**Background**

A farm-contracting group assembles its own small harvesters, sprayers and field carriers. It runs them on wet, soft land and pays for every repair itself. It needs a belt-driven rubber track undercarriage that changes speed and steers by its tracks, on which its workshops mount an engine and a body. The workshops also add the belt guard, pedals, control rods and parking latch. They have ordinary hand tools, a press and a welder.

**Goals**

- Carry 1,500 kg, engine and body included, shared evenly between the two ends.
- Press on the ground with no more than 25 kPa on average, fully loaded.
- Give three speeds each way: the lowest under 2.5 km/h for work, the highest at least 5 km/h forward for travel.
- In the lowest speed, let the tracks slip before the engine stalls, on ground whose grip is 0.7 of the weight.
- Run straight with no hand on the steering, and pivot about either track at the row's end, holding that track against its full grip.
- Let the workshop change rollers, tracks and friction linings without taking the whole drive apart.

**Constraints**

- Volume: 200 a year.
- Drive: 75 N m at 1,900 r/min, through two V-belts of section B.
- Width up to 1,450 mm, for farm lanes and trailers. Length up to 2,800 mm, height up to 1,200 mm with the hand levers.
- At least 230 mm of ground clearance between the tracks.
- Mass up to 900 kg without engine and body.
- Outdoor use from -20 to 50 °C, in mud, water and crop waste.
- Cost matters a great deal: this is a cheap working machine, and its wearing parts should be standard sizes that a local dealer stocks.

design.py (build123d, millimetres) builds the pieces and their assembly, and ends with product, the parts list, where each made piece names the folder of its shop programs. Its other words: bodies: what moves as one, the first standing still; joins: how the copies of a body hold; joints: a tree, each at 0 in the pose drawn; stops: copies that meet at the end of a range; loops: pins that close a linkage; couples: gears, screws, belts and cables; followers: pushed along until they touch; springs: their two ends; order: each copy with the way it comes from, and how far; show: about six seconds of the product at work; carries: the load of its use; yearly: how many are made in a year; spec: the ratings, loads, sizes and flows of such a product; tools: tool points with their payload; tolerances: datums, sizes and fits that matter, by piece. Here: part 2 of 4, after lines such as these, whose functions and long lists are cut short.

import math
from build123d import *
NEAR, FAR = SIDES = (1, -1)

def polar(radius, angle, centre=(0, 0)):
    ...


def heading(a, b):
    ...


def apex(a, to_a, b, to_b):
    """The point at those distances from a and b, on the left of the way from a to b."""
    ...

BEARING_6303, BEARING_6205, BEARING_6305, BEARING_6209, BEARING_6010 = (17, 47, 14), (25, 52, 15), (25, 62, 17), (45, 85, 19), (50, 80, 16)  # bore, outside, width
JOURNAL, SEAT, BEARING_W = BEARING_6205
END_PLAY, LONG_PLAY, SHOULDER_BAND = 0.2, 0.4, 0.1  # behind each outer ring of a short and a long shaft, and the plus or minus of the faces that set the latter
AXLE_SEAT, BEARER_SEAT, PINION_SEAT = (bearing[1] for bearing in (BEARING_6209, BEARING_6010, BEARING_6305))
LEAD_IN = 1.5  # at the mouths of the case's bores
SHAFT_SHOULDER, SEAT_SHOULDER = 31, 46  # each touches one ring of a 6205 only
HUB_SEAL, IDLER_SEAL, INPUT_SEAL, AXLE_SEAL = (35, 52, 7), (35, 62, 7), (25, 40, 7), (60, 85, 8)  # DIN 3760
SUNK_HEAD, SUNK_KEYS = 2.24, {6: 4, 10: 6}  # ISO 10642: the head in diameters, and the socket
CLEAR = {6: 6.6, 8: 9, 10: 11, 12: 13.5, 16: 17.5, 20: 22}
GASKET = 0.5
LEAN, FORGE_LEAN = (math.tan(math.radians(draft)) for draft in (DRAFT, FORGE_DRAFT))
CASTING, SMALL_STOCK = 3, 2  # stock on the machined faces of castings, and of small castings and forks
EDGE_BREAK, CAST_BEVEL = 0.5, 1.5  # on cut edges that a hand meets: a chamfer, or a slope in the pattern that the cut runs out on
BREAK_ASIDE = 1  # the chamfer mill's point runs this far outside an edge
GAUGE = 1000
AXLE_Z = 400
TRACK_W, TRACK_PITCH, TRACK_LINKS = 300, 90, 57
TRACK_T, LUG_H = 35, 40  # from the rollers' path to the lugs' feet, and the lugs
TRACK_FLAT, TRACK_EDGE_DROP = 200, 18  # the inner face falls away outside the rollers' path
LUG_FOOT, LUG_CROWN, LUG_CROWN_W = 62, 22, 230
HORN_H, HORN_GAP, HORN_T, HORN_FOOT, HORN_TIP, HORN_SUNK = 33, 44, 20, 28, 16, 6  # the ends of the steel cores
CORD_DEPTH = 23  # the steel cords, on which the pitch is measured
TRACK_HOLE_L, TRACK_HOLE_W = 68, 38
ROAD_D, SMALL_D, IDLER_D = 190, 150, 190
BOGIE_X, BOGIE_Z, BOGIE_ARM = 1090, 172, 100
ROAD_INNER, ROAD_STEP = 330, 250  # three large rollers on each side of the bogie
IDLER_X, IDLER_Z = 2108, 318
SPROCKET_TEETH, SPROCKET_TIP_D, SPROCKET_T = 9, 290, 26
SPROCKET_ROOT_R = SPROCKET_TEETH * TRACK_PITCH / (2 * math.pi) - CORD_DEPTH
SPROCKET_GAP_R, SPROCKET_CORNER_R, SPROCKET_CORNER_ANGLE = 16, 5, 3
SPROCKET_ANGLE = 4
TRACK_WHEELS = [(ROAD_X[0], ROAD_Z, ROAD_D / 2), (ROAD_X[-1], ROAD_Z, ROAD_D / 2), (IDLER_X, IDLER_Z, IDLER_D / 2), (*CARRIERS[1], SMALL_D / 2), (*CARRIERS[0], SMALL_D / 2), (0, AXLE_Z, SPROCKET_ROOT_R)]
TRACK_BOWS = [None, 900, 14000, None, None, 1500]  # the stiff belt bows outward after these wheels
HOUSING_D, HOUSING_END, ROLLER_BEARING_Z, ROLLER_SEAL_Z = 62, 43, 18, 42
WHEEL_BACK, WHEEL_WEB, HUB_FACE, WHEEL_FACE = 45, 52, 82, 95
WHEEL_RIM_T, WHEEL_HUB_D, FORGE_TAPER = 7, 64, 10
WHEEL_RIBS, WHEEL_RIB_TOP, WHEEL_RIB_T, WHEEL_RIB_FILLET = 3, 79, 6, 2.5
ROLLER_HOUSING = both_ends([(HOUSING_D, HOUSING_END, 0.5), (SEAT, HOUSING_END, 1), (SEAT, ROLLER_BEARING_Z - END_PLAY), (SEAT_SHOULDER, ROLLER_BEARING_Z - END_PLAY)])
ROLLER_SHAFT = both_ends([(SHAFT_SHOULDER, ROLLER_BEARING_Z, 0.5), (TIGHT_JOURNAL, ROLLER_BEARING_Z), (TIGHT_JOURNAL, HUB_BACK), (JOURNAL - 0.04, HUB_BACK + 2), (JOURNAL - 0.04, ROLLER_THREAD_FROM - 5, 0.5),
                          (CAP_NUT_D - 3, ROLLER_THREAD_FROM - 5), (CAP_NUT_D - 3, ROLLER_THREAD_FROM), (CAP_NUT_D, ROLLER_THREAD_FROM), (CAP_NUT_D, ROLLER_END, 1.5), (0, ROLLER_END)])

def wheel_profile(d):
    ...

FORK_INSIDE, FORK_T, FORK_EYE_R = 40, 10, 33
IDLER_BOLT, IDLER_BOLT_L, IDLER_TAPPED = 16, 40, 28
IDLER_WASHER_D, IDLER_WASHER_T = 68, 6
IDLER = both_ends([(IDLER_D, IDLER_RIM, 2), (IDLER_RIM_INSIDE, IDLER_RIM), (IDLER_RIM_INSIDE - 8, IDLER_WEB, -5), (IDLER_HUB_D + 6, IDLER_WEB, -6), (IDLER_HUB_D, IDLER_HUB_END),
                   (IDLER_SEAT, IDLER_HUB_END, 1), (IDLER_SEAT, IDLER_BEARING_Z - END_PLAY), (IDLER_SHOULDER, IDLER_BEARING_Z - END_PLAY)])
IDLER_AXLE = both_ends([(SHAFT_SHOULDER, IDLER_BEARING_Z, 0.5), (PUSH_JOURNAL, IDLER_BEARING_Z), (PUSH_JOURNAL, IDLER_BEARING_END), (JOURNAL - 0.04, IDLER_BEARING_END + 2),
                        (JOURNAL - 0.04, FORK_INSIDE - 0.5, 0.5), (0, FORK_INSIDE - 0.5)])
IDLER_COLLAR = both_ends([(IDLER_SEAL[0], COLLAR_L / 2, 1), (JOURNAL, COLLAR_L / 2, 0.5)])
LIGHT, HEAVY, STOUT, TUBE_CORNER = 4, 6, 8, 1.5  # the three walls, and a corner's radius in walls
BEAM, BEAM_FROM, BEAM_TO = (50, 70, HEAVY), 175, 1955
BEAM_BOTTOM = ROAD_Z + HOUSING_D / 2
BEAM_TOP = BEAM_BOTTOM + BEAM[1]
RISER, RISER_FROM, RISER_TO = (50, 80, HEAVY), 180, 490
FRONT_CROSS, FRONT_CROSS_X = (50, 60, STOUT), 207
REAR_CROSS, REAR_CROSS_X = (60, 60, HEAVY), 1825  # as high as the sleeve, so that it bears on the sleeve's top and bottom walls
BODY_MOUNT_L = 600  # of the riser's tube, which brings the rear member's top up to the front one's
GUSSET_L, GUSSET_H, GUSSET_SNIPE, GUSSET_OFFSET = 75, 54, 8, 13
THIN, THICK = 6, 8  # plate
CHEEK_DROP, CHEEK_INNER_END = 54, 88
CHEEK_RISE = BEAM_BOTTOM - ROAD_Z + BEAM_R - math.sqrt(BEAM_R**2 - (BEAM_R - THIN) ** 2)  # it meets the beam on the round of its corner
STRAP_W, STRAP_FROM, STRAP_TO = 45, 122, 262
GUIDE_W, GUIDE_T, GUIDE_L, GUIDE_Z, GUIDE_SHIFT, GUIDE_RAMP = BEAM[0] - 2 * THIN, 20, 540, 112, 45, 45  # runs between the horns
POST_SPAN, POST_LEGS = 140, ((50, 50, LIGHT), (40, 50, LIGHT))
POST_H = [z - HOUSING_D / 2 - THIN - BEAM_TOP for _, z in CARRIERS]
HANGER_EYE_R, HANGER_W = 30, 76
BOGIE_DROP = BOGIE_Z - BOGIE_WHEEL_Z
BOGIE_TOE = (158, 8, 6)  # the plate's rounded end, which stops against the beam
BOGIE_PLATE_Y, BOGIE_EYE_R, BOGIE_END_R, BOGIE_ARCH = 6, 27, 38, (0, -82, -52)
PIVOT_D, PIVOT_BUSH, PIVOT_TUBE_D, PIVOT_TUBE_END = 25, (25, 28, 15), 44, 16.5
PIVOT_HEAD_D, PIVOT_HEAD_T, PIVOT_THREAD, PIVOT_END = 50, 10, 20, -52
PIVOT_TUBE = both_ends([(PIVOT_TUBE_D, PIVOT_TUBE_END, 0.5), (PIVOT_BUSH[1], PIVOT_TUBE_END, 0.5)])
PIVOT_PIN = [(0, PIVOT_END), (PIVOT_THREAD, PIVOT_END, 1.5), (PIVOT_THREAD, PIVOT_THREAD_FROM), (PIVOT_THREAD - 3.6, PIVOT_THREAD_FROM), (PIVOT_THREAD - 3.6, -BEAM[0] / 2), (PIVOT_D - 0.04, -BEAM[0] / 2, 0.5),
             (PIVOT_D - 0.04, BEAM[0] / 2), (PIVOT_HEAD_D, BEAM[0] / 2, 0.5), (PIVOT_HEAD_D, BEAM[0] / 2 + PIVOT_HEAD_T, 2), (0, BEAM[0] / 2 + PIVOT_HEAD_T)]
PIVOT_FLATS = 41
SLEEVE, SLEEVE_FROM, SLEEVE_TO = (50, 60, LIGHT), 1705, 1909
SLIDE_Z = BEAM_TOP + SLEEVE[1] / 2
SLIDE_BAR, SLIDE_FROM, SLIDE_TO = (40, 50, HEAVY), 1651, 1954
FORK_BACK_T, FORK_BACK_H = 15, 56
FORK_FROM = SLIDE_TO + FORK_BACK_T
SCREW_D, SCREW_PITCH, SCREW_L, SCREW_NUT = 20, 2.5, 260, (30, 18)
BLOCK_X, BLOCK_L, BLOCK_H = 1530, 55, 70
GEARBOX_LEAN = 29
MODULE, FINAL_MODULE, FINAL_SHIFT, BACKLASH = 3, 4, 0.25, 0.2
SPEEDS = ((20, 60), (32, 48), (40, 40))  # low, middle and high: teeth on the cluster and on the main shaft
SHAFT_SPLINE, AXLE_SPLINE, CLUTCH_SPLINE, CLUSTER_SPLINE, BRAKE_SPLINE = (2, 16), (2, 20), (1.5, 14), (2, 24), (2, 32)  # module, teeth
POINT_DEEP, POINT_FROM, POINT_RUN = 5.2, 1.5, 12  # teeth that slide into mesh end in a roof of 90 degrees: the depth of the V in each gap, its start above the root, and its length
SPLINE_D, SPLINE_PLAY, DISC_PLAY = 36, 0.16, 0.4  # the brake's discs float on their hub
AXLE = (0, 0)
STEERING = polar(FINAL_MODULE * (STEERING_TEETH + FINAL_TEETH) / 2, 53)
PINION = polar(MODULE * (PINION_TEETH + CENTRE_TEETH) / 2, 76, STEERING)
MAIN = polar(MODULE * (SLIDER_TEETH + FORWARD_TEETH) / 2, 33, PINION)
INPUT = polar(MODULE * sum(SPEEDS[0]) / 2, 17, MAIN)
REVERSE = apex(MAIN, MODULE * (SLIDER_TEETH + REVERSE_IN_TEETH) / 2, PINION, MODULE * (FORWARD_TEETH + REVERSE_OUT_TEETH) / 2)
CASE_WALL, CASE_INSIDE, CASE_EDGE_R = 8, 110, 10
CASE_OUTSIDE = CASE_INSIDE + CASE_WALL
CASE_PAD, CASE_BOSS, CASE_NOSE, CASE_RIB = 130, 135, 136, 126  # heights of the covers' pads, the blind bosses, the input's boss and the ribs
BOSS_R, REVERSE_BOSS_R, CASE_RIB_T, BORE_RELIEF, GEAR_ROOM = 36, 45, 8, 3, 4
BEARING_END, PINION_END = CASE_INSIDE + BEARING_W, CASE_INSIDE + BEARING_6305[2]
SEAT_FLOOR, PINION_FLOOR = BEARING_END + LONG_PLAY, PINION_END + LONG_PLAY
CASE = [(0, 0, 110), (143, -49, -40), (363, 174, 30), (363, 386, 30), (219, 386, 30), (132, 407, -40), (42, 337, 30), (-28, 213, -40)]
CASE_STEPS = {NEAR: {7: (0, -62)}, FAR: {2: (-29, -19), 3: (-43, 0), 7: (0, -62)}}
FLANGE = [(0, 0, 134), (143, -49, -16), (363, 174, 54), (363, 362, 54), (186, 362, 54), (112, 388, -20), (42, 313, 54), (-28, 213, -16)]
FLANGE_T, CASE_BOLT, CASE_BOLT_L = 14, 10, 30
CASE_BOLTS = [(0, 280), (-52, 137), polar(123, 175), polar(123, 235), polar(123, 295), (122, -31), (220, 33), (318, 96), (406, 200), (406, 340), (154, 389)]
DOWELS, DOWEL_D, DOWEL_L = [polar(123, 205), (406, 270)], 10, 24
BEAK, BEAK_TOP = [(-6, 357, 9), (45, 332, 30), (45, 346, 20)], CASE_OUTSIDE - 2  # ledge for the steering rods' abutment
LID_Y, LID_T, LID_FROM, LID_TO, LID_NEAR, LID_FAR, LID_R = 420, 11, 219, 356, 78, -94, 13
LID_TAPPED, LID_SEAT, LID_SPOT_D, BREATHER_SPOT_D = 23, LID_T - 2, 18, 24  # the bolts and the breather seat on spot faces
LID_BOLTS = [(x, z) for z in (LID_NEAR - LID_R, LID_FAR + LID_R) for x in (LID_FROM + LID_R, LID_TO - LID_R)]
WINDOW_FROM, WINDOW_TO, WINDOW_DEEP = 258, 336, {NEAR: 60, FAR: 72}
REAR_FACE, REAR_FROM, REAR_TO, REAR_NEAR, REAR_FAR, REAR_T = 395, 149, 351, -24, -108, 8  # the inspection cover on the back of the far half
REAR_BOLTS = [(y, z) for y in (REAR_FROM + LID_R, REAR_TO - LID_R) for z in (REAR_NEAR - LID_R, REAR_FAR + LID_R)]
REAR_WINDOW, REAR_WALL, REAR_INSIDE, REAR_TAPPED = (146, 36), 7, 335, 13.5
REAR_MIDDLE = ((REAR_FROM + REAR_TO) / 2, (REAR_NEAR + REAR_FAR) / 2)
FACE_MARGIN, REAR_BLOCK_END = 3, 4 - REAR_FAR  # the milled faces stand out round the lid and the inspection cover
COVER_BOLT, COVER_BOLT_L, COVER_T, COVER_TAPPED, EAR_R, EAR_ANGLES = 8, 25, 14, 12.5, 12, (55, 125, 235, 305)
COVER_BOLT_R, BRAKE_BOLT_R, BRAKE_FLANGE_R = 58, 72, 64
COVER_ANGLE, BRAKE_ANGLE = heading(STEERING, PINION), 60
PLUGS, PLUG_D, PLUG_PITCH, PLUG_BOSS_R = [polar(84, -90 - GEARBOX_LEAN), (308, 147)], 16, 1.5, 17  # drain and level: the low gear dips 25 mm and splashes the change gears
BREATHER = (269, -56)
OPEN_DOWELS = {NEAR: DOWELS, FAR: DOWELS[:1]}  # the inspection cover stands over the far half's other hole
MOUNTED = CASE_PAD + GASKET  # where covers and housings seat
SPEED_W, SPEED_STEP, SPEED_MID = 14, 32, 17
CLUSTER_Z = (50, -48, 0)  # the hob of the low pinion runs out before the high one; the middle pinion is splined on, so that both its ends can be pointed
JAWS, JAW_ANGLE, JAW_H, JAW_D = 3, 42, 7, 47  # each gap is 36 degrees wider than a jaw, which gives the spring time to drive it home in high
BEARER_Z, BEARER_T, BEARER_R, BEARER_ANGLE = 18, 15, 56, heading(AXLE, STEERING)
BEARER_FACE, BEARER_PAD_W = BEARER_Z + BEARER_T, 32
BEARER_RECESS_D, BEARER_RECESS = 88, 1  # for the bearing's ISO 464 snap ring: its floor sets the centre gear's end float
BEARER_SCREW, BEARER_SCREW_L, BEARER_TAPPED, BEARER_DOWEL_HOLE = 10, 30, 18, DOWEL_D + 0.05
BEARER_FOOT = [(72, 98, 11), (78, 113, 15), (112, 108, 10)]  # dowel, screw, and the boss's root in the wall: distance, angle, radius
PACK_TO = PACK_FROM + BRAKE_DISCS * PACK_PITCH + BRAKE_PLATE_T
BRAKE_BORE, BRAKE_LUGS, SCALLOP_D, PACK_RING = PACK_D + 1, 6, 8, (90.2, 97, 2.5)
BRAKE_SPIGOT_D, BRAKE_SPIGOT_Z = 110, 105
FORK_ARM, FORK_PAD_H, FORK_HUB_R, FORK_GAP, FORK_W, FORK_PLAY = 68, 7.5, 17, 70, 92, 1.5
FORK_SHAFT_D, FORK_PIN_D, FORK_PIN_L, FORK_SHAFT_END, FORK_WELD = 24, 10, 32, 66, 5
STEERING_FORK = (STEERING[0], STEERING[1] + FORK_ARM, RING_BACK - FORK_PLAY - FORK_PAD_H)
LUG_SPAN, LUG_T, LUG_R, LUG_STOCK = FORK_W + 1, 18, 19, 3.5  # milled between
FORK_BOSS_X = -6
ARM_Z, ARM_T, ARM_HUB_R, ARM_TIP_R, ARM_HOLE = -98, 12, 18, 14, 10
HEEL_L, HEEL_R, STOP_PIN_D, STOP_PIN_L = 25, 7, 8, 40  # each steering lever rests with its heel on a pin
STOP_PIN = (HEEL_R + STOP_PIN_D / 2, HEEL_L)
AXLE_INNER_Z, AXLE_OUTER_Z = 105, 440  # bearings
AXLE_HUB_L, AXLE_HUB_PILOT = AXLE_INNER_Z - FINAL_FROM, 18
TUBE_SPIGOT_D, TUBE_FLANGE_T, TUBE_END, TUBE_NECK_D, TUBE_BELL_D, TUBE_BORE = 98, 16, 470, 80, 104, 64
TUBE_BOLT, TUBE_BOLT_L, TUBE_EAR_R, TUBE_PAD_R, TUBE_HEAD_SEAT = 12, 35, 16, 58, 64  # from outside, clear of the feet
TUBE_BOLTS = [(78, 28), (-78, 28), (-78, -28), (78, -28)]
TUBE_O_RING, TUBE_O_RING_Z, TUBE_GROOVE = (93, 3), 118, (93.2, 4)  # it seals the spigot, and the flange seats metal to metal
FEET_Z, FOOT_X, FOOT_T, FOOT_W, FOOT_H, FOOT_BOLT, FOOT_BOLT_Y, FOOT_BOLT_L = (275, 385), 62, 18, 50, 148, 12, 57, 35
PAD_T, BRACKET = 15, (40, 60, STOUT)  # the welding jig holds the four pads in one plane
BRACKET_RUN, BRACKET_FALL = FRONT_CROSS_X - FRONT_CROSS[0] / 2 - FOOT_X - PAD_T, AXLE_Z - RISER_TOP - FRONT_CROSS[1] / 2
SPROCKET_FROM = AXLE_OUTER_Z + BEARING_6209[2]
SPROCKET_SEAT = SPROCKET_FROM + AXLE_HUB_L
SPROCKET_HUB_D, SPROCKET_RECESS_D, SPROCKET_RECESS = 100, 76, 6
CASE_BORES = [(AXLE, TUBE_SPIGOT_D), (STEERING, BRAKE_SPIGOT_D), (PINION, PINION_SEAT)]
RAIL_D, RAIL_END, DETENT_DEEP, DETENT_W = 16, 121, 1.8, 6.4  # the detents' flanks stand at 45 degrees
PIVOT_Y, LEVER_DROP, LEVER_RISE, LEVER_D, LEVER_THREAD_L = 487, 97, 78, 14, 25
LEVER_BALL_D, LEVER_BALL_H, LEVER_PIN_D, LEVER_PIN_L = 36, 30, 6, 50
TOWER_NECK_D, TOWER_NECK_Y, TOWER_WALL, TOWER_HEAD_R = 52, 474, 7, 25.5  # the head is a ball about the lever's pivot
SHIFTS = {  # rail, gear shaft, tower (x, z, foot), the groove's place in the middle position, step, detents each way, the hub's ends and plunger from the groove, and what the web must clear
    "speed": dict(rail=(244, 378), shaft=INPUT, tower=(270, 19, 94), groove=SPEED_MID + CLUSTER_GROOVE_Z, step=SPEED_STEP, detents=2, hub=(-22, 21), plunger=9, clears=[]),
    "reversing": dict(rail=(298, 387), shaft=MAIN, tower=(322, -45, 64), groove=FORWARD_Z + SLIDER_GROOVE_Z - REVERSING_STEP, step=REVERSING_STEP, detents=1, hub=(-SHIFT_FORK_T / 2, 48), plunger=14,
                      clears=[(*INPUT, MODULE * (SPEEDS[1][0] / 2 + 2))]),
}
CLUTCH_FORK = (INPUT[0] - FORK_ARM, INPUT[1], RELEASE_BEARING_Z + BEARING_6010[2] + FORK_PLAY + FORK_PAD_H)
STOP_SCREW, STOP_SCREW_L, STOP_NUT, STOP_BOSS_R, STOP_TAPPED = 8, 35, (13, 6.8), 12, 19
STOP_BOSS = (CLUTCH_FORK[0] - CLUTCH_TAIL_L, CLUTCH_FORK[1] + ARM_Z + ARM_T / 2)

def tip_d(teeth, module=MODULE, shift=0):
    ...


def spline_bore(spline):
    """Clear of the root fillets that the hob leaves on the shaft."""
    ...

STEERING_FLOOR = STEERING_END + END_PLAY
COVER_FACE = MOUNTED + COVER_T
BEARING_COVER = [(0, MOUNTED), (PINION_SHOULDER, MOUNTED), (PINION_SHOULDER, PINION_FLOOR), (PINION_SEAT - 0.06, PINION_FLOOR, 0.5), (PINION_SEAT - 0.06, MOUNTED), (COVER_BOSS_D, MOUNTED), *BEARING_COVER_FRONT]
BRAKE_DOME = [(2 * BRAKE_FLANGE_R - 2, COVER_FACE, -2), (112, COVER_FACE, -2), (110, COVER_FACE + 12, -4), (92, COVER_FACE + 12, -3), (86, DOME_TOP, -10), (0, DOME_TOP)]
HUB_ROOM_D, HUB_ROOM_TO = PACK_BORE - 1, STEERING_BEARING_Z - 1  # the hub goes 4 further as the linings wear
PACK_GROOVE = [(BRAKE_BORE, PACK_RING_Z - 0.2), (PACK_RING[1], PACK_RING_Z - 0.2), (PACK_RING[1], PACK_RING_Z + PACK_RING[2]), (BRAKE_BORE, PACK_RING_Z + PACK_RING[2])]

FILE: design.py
BRAKE_INSIDE = [(BRAKE_BORE, BRAKE_SPIGOT_Z, 0.5), *PACK_GROOVE, (BRAKE_BORE, PACK_TO), (HUB_ROOM_D, PACK_TO, 0.5), (HUB_ROOM_D, HUB_ROOM_TO), (SEAT, HUB_ROOM_TO, 1), (SEAT, STEERING_FLOOR),
                (SEAT_SHOULDER, STEERING_FLOOR), (SEAT_SHOULDER, STEERING_FLOOR + BORE_RELIEF), (0, STEERING_FLOOR + BORE_RELIEF)]
BRAKE_HOUSING = [*reversed(BRAKE_INSIDE), (BRAKE_SPIGOT_D - 0.06, BRAKE_SPIGOT_Z, 1), (BRAKE_SPIGOT_D - 0.06, MOUNTED), (2 * BRAKE_FLANGE_R, MOUNTED), *BRAKE_DOME]
TUBE_FLANGE_FACE, TUBE_SPIGOT = CASE_PAD + TUBE_FLANGE_T, TUBE_SPIGOT_D - 0.06
TUBE_OUTSIDE = [(TUBE_BELL_D, TUBE_FLANGE_FACE + 6, -10), (TUBE_NECK_D, 195, -30), (TUBE_NECK_D, 412, -10), (TUBE_BELL_D, 432, -10)]
TUBE_SHOULDERS = (AXLE_INNER_Z + BEARING_6209[2] + LONG_PLAY, AXLE_OUTER_Z - LONG_PLAY)
TUBE_NOSE = [(AXLE_SEAT, AXLE_INNER_Z, 1), (TUBE_SPIGOT, AXLE_INNER_Z, 1),
             *((d, TUBE_O_RING_Z + way * TUBE_GROOVE[1] / 2) for way in (-1, 1) for d in (TUBE_GROOVE[0], TUBE_SPIGOT)[::way]), (TUBE_SPIGOT, CASE_PAD)]
AXLE_TUBE = [*TUBE_NOSE, (TUBE_BELL_D, CASE_PAD), *TUBE_OUTSIDE, (TUBE_BELL_D, TUBE_END),
             (AXLE_SEAT, TUBE_END, 1), (AXLE_SEAT, TUBE_SHOULDERS[1]), (TUBE_BORE, TUBE_SHOULDERS[1]), (TUBE_BORE, TUBE_SHOULDERS[0]), (AXLE_SEAT, TUBE_SHOULDERS[0])]
SPROCKET_BACK, SPROCKET_FACE, SPROCKET_TOP = GAUGE / 2 - SPROCKET_T / 2, GAUGE / 2 + SPROCKET_T / 2, SPROCKET_SEAT + SPROCKET_RECESS
SPROCKET_HUB = [(BEARING_6209[0] + 1, SPROCKET_FROM, 0.5), (AXLE_SEAL[0], SPROCKET_FROM, 1.5), (AXLE_SEAL[0], TUBE_END + 3, -1), (SPROCKET_HUB_D - 10, TUBE_END + 3), (SPROCKET_HUB_D - 6, SPROCKET_BACK, -4),
                (SPROCKET_HUB_D + 20, SPROCKET_BACK), (SPROCKET_HUB_D + 20, SPROCKET_FACE), (SPROCKET_HUB_D + 4, SPROCKET_FACE, -4), (SPROCKET_HUB_D, SPROCKET_TOP), (SPROCKET_RECESS_D, SPROCKET_TOP, 1),
                (SPROCKET_RECESS_D, SPROCKET_SEAT), (spline_bore(AXLE_SPLINE), SPROCKET_SEAT), (spline_bore(AXLE_SPLINE), SPROCKET_FROM + AXLE_HUB_PILOT), (BEARING_6209[0] + 1, SPROCKET_FROM + AXLE_HUB_PILOT)]


# ---- Sketches
BASE = (Align.CENTER, Align.CENTER, Align.MIN)


def half_section(profile):
    with BuildSketch(Plane.XZ, mode=Mode.PRIVATE) as section:
        Polygon(*[(d / 2, z) for d, z, *_ in profile], align=None)
        for d, z, *edge in profile:
            if edge:
                corner = section.vertices().sort_by_distance((d / 2, z, 0))[0]
                chamfer(corner, edge[0]) if edge[0] > 0 else fillet(corner, -edge[0])
    return section.sketch


def loop(circles, grow=0, bows=None):
    """A closed line anticlockwise round circles (x, y, radius; a negative one is a hollow), as (start, middle, end) of each arc and span."""
    circles, spans, parts = [(x, y, r + grow) for x, y, r in circles], [], []
    for (*a, ra), (*b, rb), bow in zip(circles, circles[1:] + circles[:1], bows or [None] * len(circles)):
        if bow:
            centre = apex(a, bow + grow - ra, b, bow + grow - rb)
            leaves, meets = heading(centre, a), heading(centre, b)
            spans.append((leaves, polar(bow + grow, leaves + (meets - leaves) % 360 / 2, centre), meets))
        else:
            normal = heading(a, b) - math.degrees(math.acos((ra - rb) / math.dist(a, b)))
            spans.append((normal, None, normal))
    for k, (*centre, r) in enumerate(circles):
        arrives, (leaves, middle, meets), (*following, next_r) = spans[k - 1][2], spans[k], circles[(k + 1) % len(circles)]
        turn = (leaves - arrives) % 360 if r > 0 else -((arrives - leaves) % 360)
        parts.append((polar(r, arrives, centre), polar(r, arrives + turn / 2, centre), polar(r, leaves, centre)))
        parts.append((polar(r, leaves, centre), middle, polar(next_r, meets, following)))
    return parts


def wrapped(circles, grow=0, z=0, bows=None):
    with BuildSketch(Plane.XY.offset(z), mode=Mode.PRIVATE) as outline:
        if len(circles) == 1:
            with Locations(circles[0][:2]):
                Circle(circles[0][2] + grow)
        else:
            with BuildLine():
                for start, middle, end in loop(circles, grow, bows):
                    ThreePointArc(start, middle, end) if middle else Line(start, end)
            make_face()
    return outline.sketch


def drafted(circles, foot, top, stock=0):
    """Two outlines to loft: a pad that narrows from its foot by the draft, and goes on below it by the stock."""
    return [wrapped(circles, stock * LEAN, foot - stock), wrapped(circles, -abs(top - foot) * LEAN, top)]


def bevelled(circles, foot, top, stock=0):
    """Three outlines to loft: a drafted pad whose top is milled. Its bevel goes on through the stock, so the cut leaves no square edge."""
    knee = top - CAST_BEVEL
    return [*drafted(circles, foot, knee), wrapped(circles, -(knee - foot) * LEAN - CAST_BEVEL - stock, top + stock)]


def corners(x0, y0, x1, y1, r):
    return [(x0 + r, y0 + r, r), (x1 - r, y0 + r, r), (x1 - r, y1 - r, r), (x0 + r, y1 - r, r)]


def ears(radius, angle=0, centre=(0, 0)):
    return [polar(radius, angle + a, centre) for a in EAR_ANGLES]


def half_tooth(module, teeth, radius, shift, backlash):
    """Half the angle that an involute tooth of 20 degrees takes at that radius."""
    pressure = math.radians(20)
    roll = math.acos(min(1, module * teeth / 2 * math.cos(pressure) / radius))
    thickness = module * (math.pi / 2 + 2 * shift * math.tan(pressure)) - backlash
    return math.degrees(thickness / (module * teeth) + math.tan(pressure) - pressure - math.tan(roll) + roll)


def tooth_gaps(module, teeth, z, shift=0, phase=0, backlash=BACKLASH):
    """What the hob takes out of a blank."""
    root, top = module * (teeth / 2 - 1.25 + shift), module * (teeth / 2 + 1.05 + shift)
    foot = max(root, module * teeth / 2 * math.cos(math.radians(20)))
    flank = [(r, half_tooth(module, teeth, r, shift, backlash)) for r in (foot, 0.58 * foot + 0.42 * top, top)]
    with BuildSketch(Plane.XY.offset(z), mode=Mode.PRIVATE) as gaps:
        Circle(top + 1)
        with BuildLine():
            for a in (phase + 360 * k / teeth for k in range(teeth)):
                for way in (-1, 1):
                    ThreePointArc(*[polar(r, a + way * half) for r, half in flank])
                    if foot > root:
                        Line(polar(root, a + way * flank[0][1]), polar(foot, a + way * flank[0][1]))
                Line(polar(top, a - flank[2][1]), polar(top, a + flank[2][1]))
                ThreePointArc(polar(root, a + flank[0][1]), polar(root, a + 180 / teeth), polar(root, a + 360 / teeth - flank[0][1]))
        make_face(mode=Mode.SUBTRACT)
    return gaps.sketch


def point_start(teeth):
    return MODULE * (teeth / 2 - 1.25) + POINT_FROM


def tooth_points(teeth, z, way, phase=0):
    """What a chamfer mill takes out of each gap, at the face z that looks that way."""
    with BuildPart(mode=Mode.PRIVATE) as cut:
        with BuildSketch(Plane.XY.offset(z + way)), Locations((point_start(teeth) + POINT_RUN / 2, 0)):
            SlotCenterToCenter(POINT_RUN, 2 * (POINT_DEEP + 1))
        extrude(amount=-way * (POINT_DEEP + 0.8), taper=45)
    with BuildPart(mode=Mode.PRIVATE) as cuts:
        for first in (0, 1):
            add([Rot(0, 0, phase + 360 * (k + 0.5) / teeth) * cut.part for k in range(first, teeth, 2)])
    return cuts.part


def spline_outline(spline):
    """The broach for a hub on an involute spline."""
    module, teeth = spline
    radii = [module * (teeth / 2 + k) for k in (-1.05, -0.3, 0.35, 1.1)]
    return [polar(r, 360 * k / teeth + way * half_tooth(module, teeth, r, 0, -SPLINE_PLAY / 2)) for k in range(teeth) for way in (-1, 1) for r in radii[::-way]]


def spline_hole(spline, z):
    with BuildSketch(Plane.XY.offset(z), mode=Mode.PRIVATE) as hole:
        Polygon(*spline_outline(spline), align=None)
    return hole.sketch


def jaw_gaps(z, phase):
    with BuildSketch(Plane.XY.offset(z), mode=Mode.PRIVATE) as gaps:
        for a in (phase + 360 * k / JAWS for k in range(JAWS)):
            Polygon(polar(8, a + JAW_ANGLE / 2), polar(JAW_D, a + JAW_ANGLE / 2), polar(JAW_D, a + 360 / JAWS - JAW_ANGLE / 2), polar(8, a + 360 / JAWS - JAW_ANGLE / 2), align=None)
    return gaps.sketch


def hexagon(across, z):
    with BuildSketch(Plane.XY.offset(z), mode=Mode.PRIVATE) as outline:
        RegularPolygon(across / 2, 6, major_radius=False)
    return outline.sketch


def turned(profile):
    with BuildPart() as piece:
        revolve(half_section(profile) if isinstance(profile, list) else profile, Axis.Z)
    return piece.part


def tube(size, length):
    width, height, wall = size
    with BuildPart() as piece:
        with BuildSketch(Plane.YZ):
            RectangleRounded(width, height, TUBE_CORNER * wall)
            RectangleRounded(width - 2 * wall, height - 2 * wall, (TUBE_CORNER - 1) * wall, mode=Mode.SUBTRACT)
        extrude(amount=length / 2, both=True)
    return piece.part


def plate(outline, thickness, holes=()):
    """A flat piece with round holes (x, y, diameter)."""
    with BuildPart() as piece:
        extrude(outline, thickness, dir=(0, 0, 1))
        for x, y, d in holes:
            with Locations((x, y)):
                Cylinder(d / 2, thickness, align=BASE, mode=Mode.SUBTRACT)
    return piece.part


def tapped(d, depth):
    """A blind tapped hole from z = 0 down: the thread, the drill's run-out and its point."""
    core, drilled = d - {6: 1, 8: 1.2, 10: 1.5, 16: 2}[d], depth + d * 0.35
    return turned([(0, 0), (d, 0), (d, -depth), (core, -depth), (core, -drilled), (0, -drilled - 0.18 * core)])


def lead_in(d, size=LEAD_IN):
    """The chamfer of a bore that runs from z = 0 up, and the room that its cutter takes."""
    return turned([(0, size + 1), (d - 2, size + 1), (d + 2 * size + 2, -1), (d + 2 * size + 2, -5), (0, -5)])


def edge_break(face, line):
    """What a chamfer mill takes out as its point follows a line of corners beside that face."""
    deep = BREAK_ASIDE + EDGE_BREAK
    with BuildPart(mode=Mode.PRIVATE) as cut:
        for a, b in zip(line, line[1:]):
            a, b = (tuple(face.to_local_coords(Vector(corner)))[:2] for corner in (a, b))
            with BuildSketch(face.offset(1)), Locations(Pos((Vector(a) + Vector(b)) / 2) * Rot(0, 0, heading(a, b))):
                SlotCenterToCenter(math.dist(a, b), 2 * (deep + 1))
            extrude(amount=-deep - 0.8, taper=45)
    return cut.part


def reamed(d, depth):
    """A blind reamed hole from z = 0 up, and the drill's point."""
    return turned([(0, 0), (d, 0), (d, depth), (d - 0.2, depth), (0, depth + 0.3 * d)])


def track_line(depth):
    return wrapped(TRACK_WHEELS, depth, bows=TRACK_BOWS).faces()[0].outer_wire()


def track_links():
    """A plane at each core on the rollers' path: x along the track, y across, z outward."""
    cords = track_line(CORD_DEPTH)
    seated = cords.param_at_point(Vector(polar(SPROCKET_ROOT_R + CORD_DEPTH, SPROCKET_ANGLE + 180, (0, AXLE_Z))))
    middle, links = cords.center(CenterOf.BOUNDING_BOX), []
    for k in range(TRACK_LINKS):
        place = (seated + k / TRACK_LINKS) % 1
        point, along = cords.position_at(place), cords.tangent_at(place)
        out = along.cross(Vector(0, 0, 1))
        out *= math.copysign(1, out.dot(point - middle))
        links.append(Plane(origin=point - out * CORD_DEPTH, x_dir=along, z_dir=out))
    return links


def make_track():
    with BuildPart() as link:
        with BuildSketch(Plane.XY.offset(TRACK_T - 7)):
            Rectangle(LUG_FOOT, TRACK_W - 1)
        with BuildSketch(Plane.XY.offset(TRACK_T + 10)):
            Rectangle(LUG_FOOT * 0.7, TRACK_W - 8)
        with BuildSketch(Plane.XY.offset(TRACK_T + LUG_H)):
            Rectangle(LUG_CROWN, LUG_CROWN_W)
        loft(ruled=True)
        with BuildSketch(Plane.XZ.offset(HORN_GAP / 2), Plane.XZ.offset(-HORN_GAP / 2 - HORN_T)):
            Polygon((-HORN_FOOT / 2, HORN_SUNK), (-HORN_TIP / 2, -HORN_H), (HORN_TIP / 2, -HORN_H), (HORN_FOOT / 2, HORN_SUNK), align=None)
        extrude(amount=HORN_T)
    links = track_links()
    between = [Plane(origin=(a.origin + b.origin) / 2, x_dir=b.origin - a.origin, z_dir=(b.origin - a.origin).cross(a.y_dir)) for a, b in zip(links, links[1:] + links[:1])]
    with BuildPart() as track:
        extrude(wrapped(TRACK_WHEELS, TRACK_T, 0, TRACK_BOWS), TRACK_W / 2, both=True)
        loft([wrapped(TRACK_WHEELS, drop, z / 2, TRACK_BOWS) for drop, z in ((TRACK_EDGE_DROP, -TRACK_W), (0, -TRACK_FLAT), (0, TRACK_FLAT), (TRACK_EDGE_DROP, TRACK_W))], ruled=True, mode=Mode.SUBTRACT)
        with Locations(*between):
            Box(TRACK_HOLE_L, TRACK_HOLE_W, 4 * TRACK_T, mode=Mode.SUBTRACT)
        with Locations(*links):
            add(link.part)
    return track.part


# ---- Frame
def make_side_beam():
    return tube(BEAM, BEAM_TO - BEAM_FROM)


def make_riser():
    return tube(RISER, RISER_TO - RISER_FROM)


def open_tube(size, length):
    """For a member whose ends stay open."""
    with BuildPart() as member:
        add(tube(size, length))
        chamfer(member.faces().filter_by(Plane.YZ).edges(), EDGE_BREAK)
    return member.part


def make_front_cross_member():
    return open_tube(FRONT_CROSS, GAUGE + BEAM[0])


def make_body_mount():
    return open_tube(RISER, BODY_MOUNT_L)


def make_rear_cross_member():
    return tube(REAR_CROSS, GAUGE - SLEEVE[0])


def make_front_post_leg():
    return tube(POST_LEGS[0], POST_H[0])


def make_rear_post_leg():
    return tube(POST_LEGS[1], POST_H[1])


def make_sleeve():
    return tube(SLEEVE, SLEEVE_TO - SLEEVE_FROM)


def make_slide_bar():
    return tube(SLIDE_BAR, SLIDE_TO - SLIDE_FROM)


def make_axle_bracket():
    length = math.hypot(BRACKET_RUN, BRACKET_FALL)
    with BuildPart() as bracket:
        add(tube(BRACKET, length + BRACKET[1]))
        for way, keep in ((-1, Keep.TOP), (1, Keep.BOTTOM)):
            split(bisect_by=Plane(origin=(way * length / 2, 0, 0), z_dir=(BRACKET_RUN, 0, BRACKET_FALL)), keep=keep)
    return bracket.part


def make_axle_pad():
    return plate(axle_pad_outline(), PAD_T, [(0, way * FOOT_BOLT_Y, FOOT_BOLT) for way in (-1, 1)])


def axle_pad_outline():
    return wrapped(corners(-FOOT_W / 2, -FOOT_H / 2, FOOT_W / 2, FOOT_H / 2, 8))


def make_gusset():
    with BuildSketch() as outline:
        Polygon((GUSSET_SNIPE, 0), (GUSSET_L, 0), (GUSSET_L, 5), (5, GUSSET_H), (0, GUSSET_H), (0, GUSSET_SNIPE), align=None)
    return plate(outline.sketch, THICK)


def make_cheek():
    """Three roller housings lie in its notches; the origin is the innermost one."""
    rise, last = HOUSING_D / 2, 2 * ROAD_STEP
    with BuildSketch() as outline:
        add(wrapped([(8 - CHEEK_INNER_END, 8 - CHEEK_DROP, 8), (last, 0, CHEEK_DROP), (8 - CHEEK_INNER_END, CHEEK_DROP - 8, 8)]))
        with Locations((0, CHEEK_RISE)):
            Rectangle(4 * last, CHEEK_DROP, align=(Align.CENTER, Align.MIN), mode=Mode.SUBTRACT)
        with Locations(*[(k * ROAD_STEP, rise) for k in range(3)]):
            SlotCenterToCenter(2 * rise, HOUSING_D + 0.3, rotation=90, mode=Mode.SUBTRACT)
    return plate(outline.sketch, THIN)


def make_strap():
    return plate(wrapped(corners(-STRAP_W / 2, 0, STRAP_W / 2, STRAP_TO - STRAP_FROM, 3)), THIN)


def make_track_guide():
    with BuildPart() as guide:
        with BuildSketch(Plane.XZ):
            Trapezoid(GUIDE_L + GUIDE_T * math.tan(math.radians(GUIDE_RAMP)), GUIDE_T, 90 - GUIDE_RAMP, rotation=180)
        extrude(amount=GUIDE_W / 2, both=True)
    return guide.part


def make_post_cap():
    return plate(wrapped(corners(-POST_SPAN / 2, -BEAM[0] / 2, POST_SPAN / 2, BEAM[0] / 2, TUBE_CORNER * LIGHT)), THIN)


def make_roller_housing():
    return turned(ROLLER_HOUSING)


def make_bogie_hanger():
    rise = BEAM_BOTTOM - BOGIE_Z
    with BuildSketch() as outline:
        add(wrapped([(0, 0, HANGER_EYE_R), (HANGER_W / 2 - 3, rise + 3, 3), (3 - HANGER_W / 2, rise + 3, 3)]))
        with Locations((0, rise)):
            Rectangle(2 * HANGER_W, rise, align=(Align.CENTER, Align.MIN), mode=Mode.SUBTRACT)
    return plate(outline.sketch, THICK, [(0, 0, PIVOT_D)])


def make_bogie_plate():
    x, y, r = BOGIE_TOE
    outline = wrapped([(-x, y, r), (-BOGIE_ARM, -BOGIE_DROP, BOGIE_END_R), BOGIE_ARCH, (BOGIE_ARM, -BOGIE_DROP, BOGIE_END_R), (x, y, r), (0, 0, BOGIE_EYE_R)])
    return plate(outline, THICK, [(0, 0, PIVOT_TUBE_D + 0.3), *((way * BOGIE_ARM, -BOGIE_DROP, HOUSING_D + 0.3) for way in (-1, 1))])


def make_pivot_tube():
    return turned(PIVOT_TUBE)


def make_pivot_pin():
    with BuildPart() as pin:
        revolve(half_section(PIVOT_PIN), Axis.Z)
        with Locations(*[(0, way * (PIVOT_FLATS + PIVOT_HEAD_D) / 2, BEAM[0] / 2 + 2) for way in (-1, 1)]):
            Box(PIVOT_HEAD_D, PIVOT_HEAD_D, PIVOT_HEAD_T, align=BASE, mode=Mode.SUBTRACT)  # spanner flats
    return pin.part


def make_screw_block():
    with BuildPart() as block:
        Box(BLOCK_L, BEAM[0], BLOCK_H, align=BASE)
        with Locations((0, 0, SLIDE_Z - BEAM_TOP)):
            Cylinder(CLEAR[SCREW_D] / 2, BLOCK_L, rotation=(0, 90, 0), mode=Mode.SUBTRACT)
    return block.part


def make_slide_end():
    w, h = SLIDE_BAR[0] / 2 - 2, SLIDE_BAR[1] / 2 - 2
    return plate(wrapped(corners(-w, -h, w, h, 3)), THICK, [(0, 0, SCREW_D + 0.2)])


def make_fork_back():
    w = FORK_INSIDE + FORK_T
    return plate(wrapped(corners(-w, -FORK_BACK_H / 2, w, FORK_BACK_H / 2, 1)), FORK_BACK_T)


def make_fork_cheek():
    """The origin is the idler's axis."""
    back, level = FORK_FROM - IDLER_X, SLIDE_Z - IDLER_Z
    outline = wrapped([(back + 1, level - FORK_BACK_H / 2 + 1, 1), (0, 0, FORK_EYE_R), (back + 1, level + FORK_BACK_H / 2 - 1, 1)])
    return plate(outline, FORK_T, [(0, 0, IDLER_BOLT + 0.5)])


# ---- Wheels
def wheel_ribs(d):
    with BuildPart() as ribs:
        for k in range(WHEEL_RIBS):
            with BuildSketch(Plane(origin=(*polar(WHEEL_HUB_D / 2 - 6, 360 * k / WHEEL_RIBS), WHEEL_WEB - 1), x_dir=(*polar(1, 360 * k / WHEEL_RIBS + 90), 0), z_dir=(*polar(1, 360 * k / WHEEL_RIBS), 0))) as section:
                Trapezoid(WHEEL_RIB_T + 6, WHEEL_RIB_TOP - WHEEL_WEB + 1, 84, align=(Align.CENTER, Align.MIN))
                fillet(section.vertices().group_by(Axis.Y)[-1], 2)
            extrude(amount=(d - WHEEL_HUB_D) / 2 + 2)
    return ribs.part


def wheel(profile, d):
    with BuildPart() as dished:
        revolve(half_section(profile), Axis.Z)
        add(wheel_ribs(d))
        fillet(dished.edges(Select.NEW), WHEEL_RIB_FILLET)
    return dished.part


def make_road_wheel():
    return wheel(wheel_profile(ROAD_D), ROAD_D)


def make_small_wheel():
    return wheel(wheel_profile(SMALL_D), SMALL_D)


def make_roller_shaft():
    return turned(ROLLER_SHAFT)


def make_idler():
    return turned(IDLER)


def make_idler_axle():
    with BuildPart() as axle:
        revolve(half_section(IDLER_AXLE), Axis.Z)
        with Locations(*[Rot(flip, 0, 0) * Pos(0, 0, FORK_INSIDE - 0.5) for flip in (0, 180)]):
            add(tapped(IDLER_BOLT, IDLER_TAPPED), mode=Mode.SUBTRACT)
    return axle.part


def make_idler_collar():
    return turned(IDLER_COLLAR)


def make_idler_washer():
    return plate(wrapped([(0, 0, IDLER_WASHER_D / 2)]), IDLER_WASHER_T, [(0, 0, CLEAR[IDLER_BOLT])])


def sprocket_outlines():
    step, circles = 360 / SPROCKET_TEETH, []
    for a in (k * step for k in range(SPROCKET_TEETH)):
        circles += [(*polar(SPROCKET_TIP_D / 2 - SPROCKET_CORNER_R, a + way * SPROCKET_CORNER_ANGLE), SPROCKET_CORNER_R) for way in (-1, 1)]
        circles.append((*polar(SPROCKET_ROOT_R + SPROCKET_GAP_R, a + step / 2), -SPROCKET_GAP_R))
    return drafted(circles, SPROCKET_BACK, SPROCKET_FACE)


def make_sprocket():
    with BuildPart() as sprocket:
        loft(sprocket_outlines(), ruled=True)
        with Locations((0, 0, SPROCKET_BACK)):
            Cylinder(SPROCKET_HUB_D / 2 - 10, SPROCKET_T, align=BASE, mode=Mode.SUBTRACT)
        revolve(half_section(SPROCKET_HUB), Axis.Z)
        extrude(spline_hole(AXLE_SPLINE, SPROCKET_FROM), AXLE_HUB_L, mode=Mode.SUBTRACT)
    return sprocket.part

# ---- Gearbox case. Both halves are built toward +z; the far one is then mirrored.
def case_outline(side, z, inset=0):
    steps, share = CASE_STEPS[side], z / CASE_OUTSIDE
    circles = [(x + share * steps.get(k, (0, 0))[0], y + share * steps.get(k, (0, 0))[1], r) for k, (x, y, r) in enumerate(CASE)]
    return wrapped(circles, -inset - z * LEAN, z)


def tub(side, foot, top, inset, edge):
    """From the joint up the wall and round its edge."""
    with BuildPart() as body:
        loft([case_outline(side, foot + k * (top - edge - foot) / 3, inset) for k in range(4)])
        loft([case_outline(side, z, inset + edge - away) for away, z in (polar(edge, a, (0, top - edge)) for a in (0, 30, 60, 90))], ruled=True)
    return body.part


def tube_bolts():
    return [polar(math.hypot(*bolt), heading(AXLE, bolt) - GEARBOX_LEAN) for bolt in TUBE_BOLTS]


def cover_bolts():
    return ears(COVER_BOLT_R, COVER_ANGLE, PINION)


def brake_bolts():
    return ears(BRAKE_BOLT_R, BRAKE_ANGLE, STEERING)


def bearer_feet(turn=BEARER_ANGLE, centre=STEERING):
    """For each foot, the circles of its dowel, its screw and its root."""
    return [[(*polar(distance, turn + way * angle, centre), r) for distance, angle, r in BEARER_FOOT] for way in (1, -1)]


def bearer_holes():
    """The dowels' places in the case, and the screws'."""
    return [[foot[k][:2] for foot in bearer_feet()] for k in (0, 1)]


def lug_spans():
    """The two lugs that carry a fork's shaft, as cast."""
    return [sorted((way * (LUG_SPAN / 2 - LUG_STOCK), way * (LUG_SPAN / 2 + LUG_T))) for way in (-1, 1)]


def clutch_lugs():
    x, y, _ = CLUTCH_FORK
    return [corners(x - LUG_R, y + low, x + LUG_R, y + high, 4) for low, high in lug_spans()]


def steering_lugs():
    x, y, _ = STEERING_FORK
    return [corners(x + low, y - LUG_R, x + high, y + LUG_R, 4) for low, high in lug_spans()]


def stop_pin():
    """Where the pin ends, flush with the steering lever's outer face."""
    return Vector(STEERING_FORK) + Vector(ARM_Z, STOP_PIN[0], -STOP_PIN[1])


def fork_mouth():
    """Where the steering fork's shaft enters its boss."""
    return Vector(FORK_BOSS_X, *STEERING_FORK[1:])


def on_rear(x=REAR_FACE):
    """A plane on the back of the far half, before that is mirrored: its x runs up the case."""
    return Plane((x, REAR_MIDDLE[0], -REAR_MIDDLE[1]), x_dir=(0, 1, 0), z_dir=(1, 0, 0))


def lid_block_end(side):
    return abs(LID_NEAR if side == NEAR else LID_FAR) + 2


def face_rim(low, high, foot, top):
    """Round the three open edges of a milled face on a drafted block, just outside them: (along the joint, z)."""
    left, right = ([(end + way * (BREAK_ASIDE - (z - GASKET / 2) * LEAN), z) for z in (foot, top + BREAK_ASIDE)] for end, way in ((low, -1), (high, 1)))
    return left + right[::-1]


def lid_rim(side):
    return [(x, LID_Y, z) for x, z in face_rim(LID_FROM - FACE_MARGIN, LID_TO + FACE_MARGIN, -2, lid_block_end(side))]


def rear_rim():
    """It ends short of the step beside the flange."""
    return [(REAR_FACE, y, z) for y, z in face_rim(REAR_FROM - FACE_MARGIN, REAR_TO + FACE_MARGIN, -REAR_NEAR - 2, REAR_BLOCK_END)]


def case_room(side, stock=0):
    """What the core leaves free in a half."""
    joint = GASKET / 2 - stock
    with BuildPart() as room:
        add(tub(side, joint, CASE_INSIDE, CASE_WALL, CASE_EDGE_R - CASE_WALL / 2))
        for lug in steering_lugs():
            loft(drafted(lug, CASE_INSIDE + 2, STEERING_FORK[2] - LUG_R), ruled=True, mode=Mode.SUBTRACT)
        for foot, way in zip(bearer_feet(), (-1, 1)):
            loft(drafted([(x, y, r + 1) for x, y, r in foot[::way]], CASE_INSIDE + 2, BEARER_FACE - CASTING), ruled=True, mode=Mode.SUBTRACT)
        loft(drafted(corners(WINDOW_FROM, LID_Y - 22, WINDOW_TO, LID_Y + 30, 4), GASKET / 2, WINDOW_DEEP[side], stock), ruled=True)
        if side == FAR:
            for k in (1, 2):  # room for the cluster's larger pinions in high
                reach = SPEED_STEP - SPEED_MID - CLUSTER_Z[k] + SPEED_W / 2 + GEAR_ROOM
                loft(drafted([(*INPUT, tip_d(SPEEDS[k][0]) / 2 + GEAR_ROOM + reach * LEAN)], GASKET / 2, reach, stock), ruled=True)
            with BuildSketch(on_rear(REAR_INSIDE)):
                RectangleRounded(REAR_WINDOW[0] + 6, REAR_WINDOW[1] + 16, 10)
            extrude(amount=REAR_FACE - REAR_WALL - REAR_INSIDE)
    return room.part


def case_block(side, stock=0):
    """A half with its pads, bosses and ribs, not yet hollow; stock is left on the faces that are milled."""
    joint, boss_foot = GASKET / 2, CASE_INSIDE + 1
    with BuildPart() as half:
        add(tub(side, joint - stock, CASE_OUTSIDE, 0, CASE_EDGE_R))
        loft(drafted([(x, y, r + 0.5) for x, y, r in FLANGE], joint, FLANGE_T, stock), ruled=True)
        loft(drafted(corners(LID_FROM - FACE_MARGIN, LID_Y - 30, LID_TO + FACE_MARGIN, LID_Y + 5, 4), joint, lid_block_end(side), stock), ruled=True)
        loft(drafted(BEAK, joint, BEAK_TOP, stock), ruled=True)
        loft(drafted(corners(FORK_BOSS_X - 2, STEERING_FORK[1] - 22, 22, STEERING_FORK[1] + 22, 5), joint, STEERING_FORK[2] + 21, stock), ruled=True)
        axle, brake, cover = tube_bolts(), brake_bolts(), cover_bolts()
        bridges = [([axle[1], axle[0], brake[2], brake[1]], EAR_R - 2), ([brake[0], brake[3], cover[2], cover[1]], EAR_R - 2)]
        for points, r in [(axle, TUBE_EAR_R + 2), ([AXLE], TUBE_PAD_R), (cover, EAR_R + 2), (brake, EAR_R + 2), ([STEERING], BRAKE_FLANGE_R + 2), *bridges]:
            loft(bevelled([(*p, r) for p in points], boss_foot, CASE_PAD, stock), ruled=True)
        blind = [(MAIN, BOSS_R, CASE_BOSS), (REVERSE, REVERSE_BOSS_R, CASE_BOSS)] + [(INPUT, BOSS_R, CASE_BOSS)] * (side == FAR) + [(shift["rail"], RAIL_D - 1, CASE_RIB + 2) for shift in SHIFTS.values()]
        for centre, r, top in blind:
            loft(drafted([(*centre, r)], boss_foot, top), ruled=True)
        if side == NEAR:
            for centre, r, top in [(INPUT, BOSS_R, CASE_NOSE), (STOP_BOSS, STOP_BOSS_R, CASE_NOSE), *((plug, PLUG_BOSS_R, CASE_PAD) for plug in PLUGS)]:
                loft(bevelled([(*centre, r)], boss_foot, top, stock), ruled=True)
        for a, b in ((PINION, MAIN), (MAIN, INPUT), (MAIN, REVERSE), (REVERSE, STEERING), (REVERSE, INPUT)):
            loft(drafted([(*a, CASE_RIB_T / 2), (*b, CASE_RIB_T / 2)], boss_foot, CASE_RIB), ruled=True)
        if side == NEAR:
            for lug in clutch_lugs():
                loft(drafted(lug, boss_foot, CLUTCH_FORK[2] + FORK_HUB_R), ruled=True)
        else:
            loft(drafted(corners(REAR_INSIDE, REAR_FROM - FACE_MARGIN, REAR_FACE + 2 * CASTING, REAR_TO + FACE_MARGIN, 4), joint, REAR_BLOCK_END, stock), ruled=True)
    return half.part


def case_half(side):
    with BuildPart() as half:
        add(case_block(side))
        add(case_room(side, 1), mode=Mode.SUBTRACT)
        with Locations((0, LID_Y, 0)):
            Box(1000, 50, 400, align=(Align.CENTER, Align.MIN, Align.CENTER), mode=Mode.SUBTRACT)  # the lid's face
        add(edge_break(Plane.ZX.offset(LID_Y), lid_rim(side)), mode=Mode.SUBTRACT)
        through = CASE_BORES + [(plug, PLUG_D) for plug in PLUGS if side == NEAR] + [(p, TUBE_BOLT) for p in tube_bolts()]
        for centre, d in through:
            with Locations((*centre, CASE_INSIDE - 1)):
                Cylinder(d / 2, CASE_PAD, align=BASE, mode=Mode.SUBTRACT)
        blind = [(centre, d, z) for centre in (MAIN, REVERSE, INPUT) for d, z in ((SEAT, SEAT_FLOOR), (SEAT_SHOULDER, BEARING_END + BORE_RELIEF))]
        blind += [(shift["rail"], RAIL_D, RAIL_END + 0.5) for shift in SHIFTS.values()] + [(INPUT, INPUT_SEAL[1], CASE_NOSE)] * (side == NEAR)
        for centre, d, z in blind:
            with Locations((*centre, CASE_INSIDE - 5)):
                Cylinder(d / 2, z - CASE_INSIDE + 5, align=BASE, mode=Mode.SUBTRACT)
        for centre, d in CASE_BORES:
            add(Pos(*centre, CASE_PAD) * Rot(180, 0, 0) * lead_in(d), mode=Mode.SUBTRACT)
        with Locations(*[(*centre, CASE_INSIDE) for centre in (MAIN, REVERSE, INPUT)]):
            add(lead_in(SEAT), mode=Mode.SUBTRACT)
        with Locations(*[(*shift["rail"], CASE_INSIDE) for shift in SHIFTS.values()]):
            add(lead_in(RAIL_D, 1), mode=Mode.SUBTRACT)
        for centres, d in ((CASE_BOLTS, CLEAR[CASE_BOLT] if side == NEAR else CASE_BOLT), (DOWELS, DOWEL_D)):
            with Locations(*centres):
                Cylinder(d / 2, FLANGE_T, align=BASE, mode=Mode.SUBTRACT)
        with Locations(*[Pos(*p, FLANGE_T) * Rot(180, 0, 0) for p in OPEN_DOWELS[side]]):
            add(lead_in(DOWEL_D, EDGE_BREAK), mode=Mode.SUBTRACT)
        with Locations(*[(*p, CASE_PAD) for p in cover_bolts() + brake_bolts()]):
            add(tapped(COVER_BOLT, COVER_TAPPED), mode=Mode.SUBTRACT)
        with Locations(*[Pos(x, LID_Y, abs(z)) * Rot(-90, 0, 0) for x, z in LID_BOLTS if z * side > 0]):
            add(tapped(COVER_BOLT, LID_TAPPED), mode=Mode.SUBTRACT)
        for dowel, screw in zip(*bearer_holes()):
            extrude(wrapped([(*p, BEARER_PAD_W / 2) for p in (dowel, screw)], z=BEARER_FACE), CASTING + 1, dir=(0, 0, -1), mode=Mode.SUBTRACT)
            add(Pos(*dowel, BEARER_FACE) * reamed(DOWEL_D, DOWEL_L / 2 + 1), mode=Mode.SUBTRACT)
            add(Pos(*screw, BEARER_FACE) * Rot(180, 0, 0) * tapped(BEARER_SCREW, BEARER_TAPPED), mode=Mode.SUBTRACT)
        with Locations(Pos(STEERING_FORK) * Rot(0, 90, 0)):
            Cylinder(FORK_SHAFT_D / 2, 170, mode=Mode.SUBTRACT)
            Box(2 * LUG_R, 3 * LUG_R, LUG_SPAN, mode=Mode.SUBTRACT)
        add(Pos(fork_mouth()) * Rot(0, 90, 0) * lead_in(FORK_SHAFT_D), mode=Mode.SUBTRACT)
        add(Pos(stop_pin()) * Rot(0, 90, 0) * reamed(STOP_PIN_D, STOP_PIN_L + 1), mode=Mode.SUBTRACT)
        if side == NEAR:
            with Locations(Pos(CLUTCH_FORK) * Rot(90, 0, 0)):
                Cylinder(FORK_SHAFT_D / 2, 170, mode=Mode.SUBTRACT)
                Box(3 * LUG_R, 2 * LUG_R, LUG_SPAN, mode=Mode.SUBTRACT)
            add(Pos(*STOP_BOSS, CASE_NOSE) * tapped(STOP_SCREW, STOP_TAPPED), mode=Mode.SUBTRACT)
        else:
            with Locations(on_rear()):
                Box(2 * (REAR_TO - REAR_FROM), REAR_NEAR - REAR_FAR + 12, 4 * CASTING, align=BASE, mode=Mode.SUBTRACT)  # the inspection cover's face
            add(edge_break(on_rear(), rear_rim()), mode=Mode.SUBTRACT)
            with BuildSketch(on_rear()):
                SlotOverall(*REAR_WINDOW)
            extrude(amount=-REAR_WALL - 1, mode=Mode.SUBTRACT)
            with Locations(*[Pos(REAR_FACE, y, -z) * Rot(0, 90, 0) for y, z in REAR_BOLTS]):
                add(tapped(COVER_BOLT, REAR_TAPPED), mode=Mode.SUBTRACT)
            mirror(about=Plane.XY, mode=Mode.REPLACE)
    return half.part


def make_near_case():
    return case_half(NEAR)


def make_far_case():
    return case_half(FAR)


def bearer_outline():
    (left, right), ring = bearer_feet(0, (0, 0)), (0, 0, BEARER_R)
    return wrapped([ring, left[0], left[1], ring, right[1], right[0]])


def make_bearer():
    feet = bearer_feet(0, (0, 0))
    with BuildPart() as bearer:
        add(plate(bearer_outline(), BEARER_T, [(0, 0, BEARER_SEAT), *((*foot[0][:2], BEARER_DOWEL_HOLE) for foot in feet)]))
        Cylinder(BEARER_RECESS_D / 2, BEARER_RECESS, align=BASE, mode=Mode.SUBTRACT)
        add(Pos(0, 0, BEARER_RECESS) * lead_in(BEARER_SEAT, 1), mode=Mode.SUBTRACT)
        with Locations(*[Pos(foot[1][:2]) * Rot(180, 0, 0) for foot in feet]):
            CounterSinkHole(CLEAR[BEARER_SCREW] / 2, SUNK_HEAD * BEARER_SCREW / 2, BEARER_T, 90)
    return bearer.part


def make_case_gasket():
    outline = wrapped(FLANGE) + wrapped(corners(LID_FROM, LID_Y - 20, LID_TO, LID_Y, 1)) - wrapped(CASE, -CASE_WALL) - wrapped(corners(WINDOW_FROM, LID_Y - 22, WINDOW_TO, LID_Y + 20, 4))
    return plate(outline, GASKET, [(*p, CLEAR[CASE_BOLT]) for p in CASE_BOLTS] + [(*p, DOWEL_D + 0.5) for p in DOWELS])


def lid_corners():
    """The lid's y is the gearbox's -z."""
    return corners(LID_FROM, -LID_NEAR, LID_TO, -LID_FAR, LID_R)


def tower_section(foot):
    neck, pivot = TOWER_NECK_Y - LID_Y - GASKET, PIVOT_Y - LID_Y - GASKET
    with BuildSketch(Plane.XZ, mode=Mode.PRIVATE) as section:
        add(Plane.XZ.to_local_coords(half_section([(0, LID_T - 1), (foot, LID_T - 1), (TOWER_NECK_D + 1, neck, -10), (2 * TOWER_HEAD_R, pivot), (0, pivot)])))
        with BuildLine():
            CenterArc((0, pivot), TOWER_HEAD_R, 0, 90)
            Polyline((0, pivot + TOWER_HEAD_R), (0, pivot), (TOWER_HEAD_R, pivot))
        make_face()
    return section.sketch


def lid_block(stock=0):
    with BuildPart() as lid:
        loft(drafted(lid_corners(), 0, LID_T, stock), ruled=True)
        for x, z, foot in (shift["tower"] for shift in SHIFTS.values()):
            with Locations((x, -z)):
                add(turned(tower_section(foot)))
    return lid.part


def tower_core(foot):
    """The hollow of a tower, and the core's print under the lid."""
    inside, ceiling = foot - 2 * TOWER_WALL, TOWER_NECK_Y - LID_Y - GASKET - 4
    return turned([(0, -30), (inside - 3, -30), (inside + 1, -CASTING), (inside, LID_T - 3), (TOWER_NECK_D - 2 * TOWER_WALL, ceiling), (0, ceiling)])


def make_shift_lid():
    with BuildPart() as lid:
        add(lid_block())
        for x, z, foot in (shift["tower"] for shift in SHIFTS.values()):
            with Locations((x, -z)):
                add(tower_core(foot), mode=Mode.SUBTRACT)
            with Locations((x, -z, PIVOT_Y - LID_Y - GASKET)):
                Cylinder(LEVER_BALL_D / 2, 60, mode=Mode.SUBTRACT)
                Cylinder(LEVER_PIN_D / 2, TOWER_NECK_D + 4, rotation=(0, 90, 0), mode=Mode.SUBTRACT)
        for x, z, d, spot_d in [(*p, CLEAR[COVER_BOLT], LID_SPOT_D) for p in LID_BOLTS] + [(*BREATHER, PLUG_D, BREATHER_SPOT_D)]:
            with Locations((x, -z, LID_T)):
                CounterBoreHole(d / 2, spot_d / 2, LID_T - LID_SEAT, LID_T)
    return lid.part


def make_lid_gasket():
    outline = wrapped(lid_corners()) - wrapped(corners(WINDOW_FROM - 14, -WINDOW_DEEP[NEAR], WINDOW_TO, WINDOW_DEEP[FAR], 10))
    return plate(outline, GASKET, [(x, -z, CLEAR[COVER_BOLT]) for x, z in LID_BOLTS])


def rear_plate(thickness):
    """The origin is the window's middle, with x up the case."""
    with BuildSketch() as outline:
        RectangleRounded(REAR_TO - REAR_FROM, REAR_NEAR - REAR_FAR, LID_R)
    return plate(outline.sketch, thickness, [(y - REAR_MIDDLE[0], z - REAR_MIDDLE[1], CLEAR[COVER_BOLT]) for y, z in REAR_BOLTS])


def make_rear_cover():
    return rear_plate(REAR_T)


def make_rear_gasket():
    with BuildPart() as gasket:
        add(rear_plate(GASKET))
        with BuildSketch():
            SlotOverall(*REAR_WINDOW)
        extrude(amount=GASKET, mode=Mode.SUBTRACT)
    return gasket.part


def eared_flange(radius, stock=0):
    return drafted([(*p, EAR_R) for p in ears(radius)], MOUNTED, COVER_FACE, stock)


def eared_cover(profile, radius, bore):
    with BuildPart() as cover:
        loft(eared_flange(radius), ruled=True)
        with Locations((0, 0, MOUNTED)):
            Cylinder(bore / 2, COVER_T, align=BASE, mode=Mode.SUBTRACT)
        revolve(half_section(profile), Axis.Z)
        with Locations(*[(*p, MOUNTED) for p in ears(radius)]):
            Cylinder(CLEAR[COVER_BOLT] / 2, COVER_T, align=BASE, mode=Mode.SUBTRACT)
    return cover.part


def make_bearing_cover():
    return eared_cover(BEARING_COVER, COVER_BOLT_R, SEAT)


def make_brake_housing():
    with BuildPart() as housing:
        add(eared_cover(BRAKE_HOUSING, BRAKE_BOLT_R, BRAKE_BORE + 4))
        with Locations((0, 0, BRAKE_SPIGOT_Z)), PolarLocations(BRAKE_BORE / 2, BRAKE_LUGS):
            Cylinder(SCALLOP_D / 2, PACK_TO - BRAKE_SPIGOT_Z, align=BASE, mode=Mode.SUBTRACT)  # for the plates' lugs
    return housing.part


def make_cover_gasket():
    return plate(wrapped([(*p, EAR_R) for p in ears(COVER_BOLT_R)]), GASKET, [(0, 0, PINION_SEAT + 0.5), *((*p, CLEAR[COVER_BOLT]) for p in ears(COVER_BOLT_R))])


def make_brake_gasket():
    outline = wrapped([(*p, EAR_R) for p in ears(BRAKE_BOLT_R)]) + wrapped([(0, 0, BRAKE_FLANGE_R)])
    return plate(outline, GASKET, [(0, 0, BRAKE_SPIGOT_D + 0.5), *((*p, CLEAR[COVER_BOLT]) for p in ears(BRAKE_BOLT_R))])
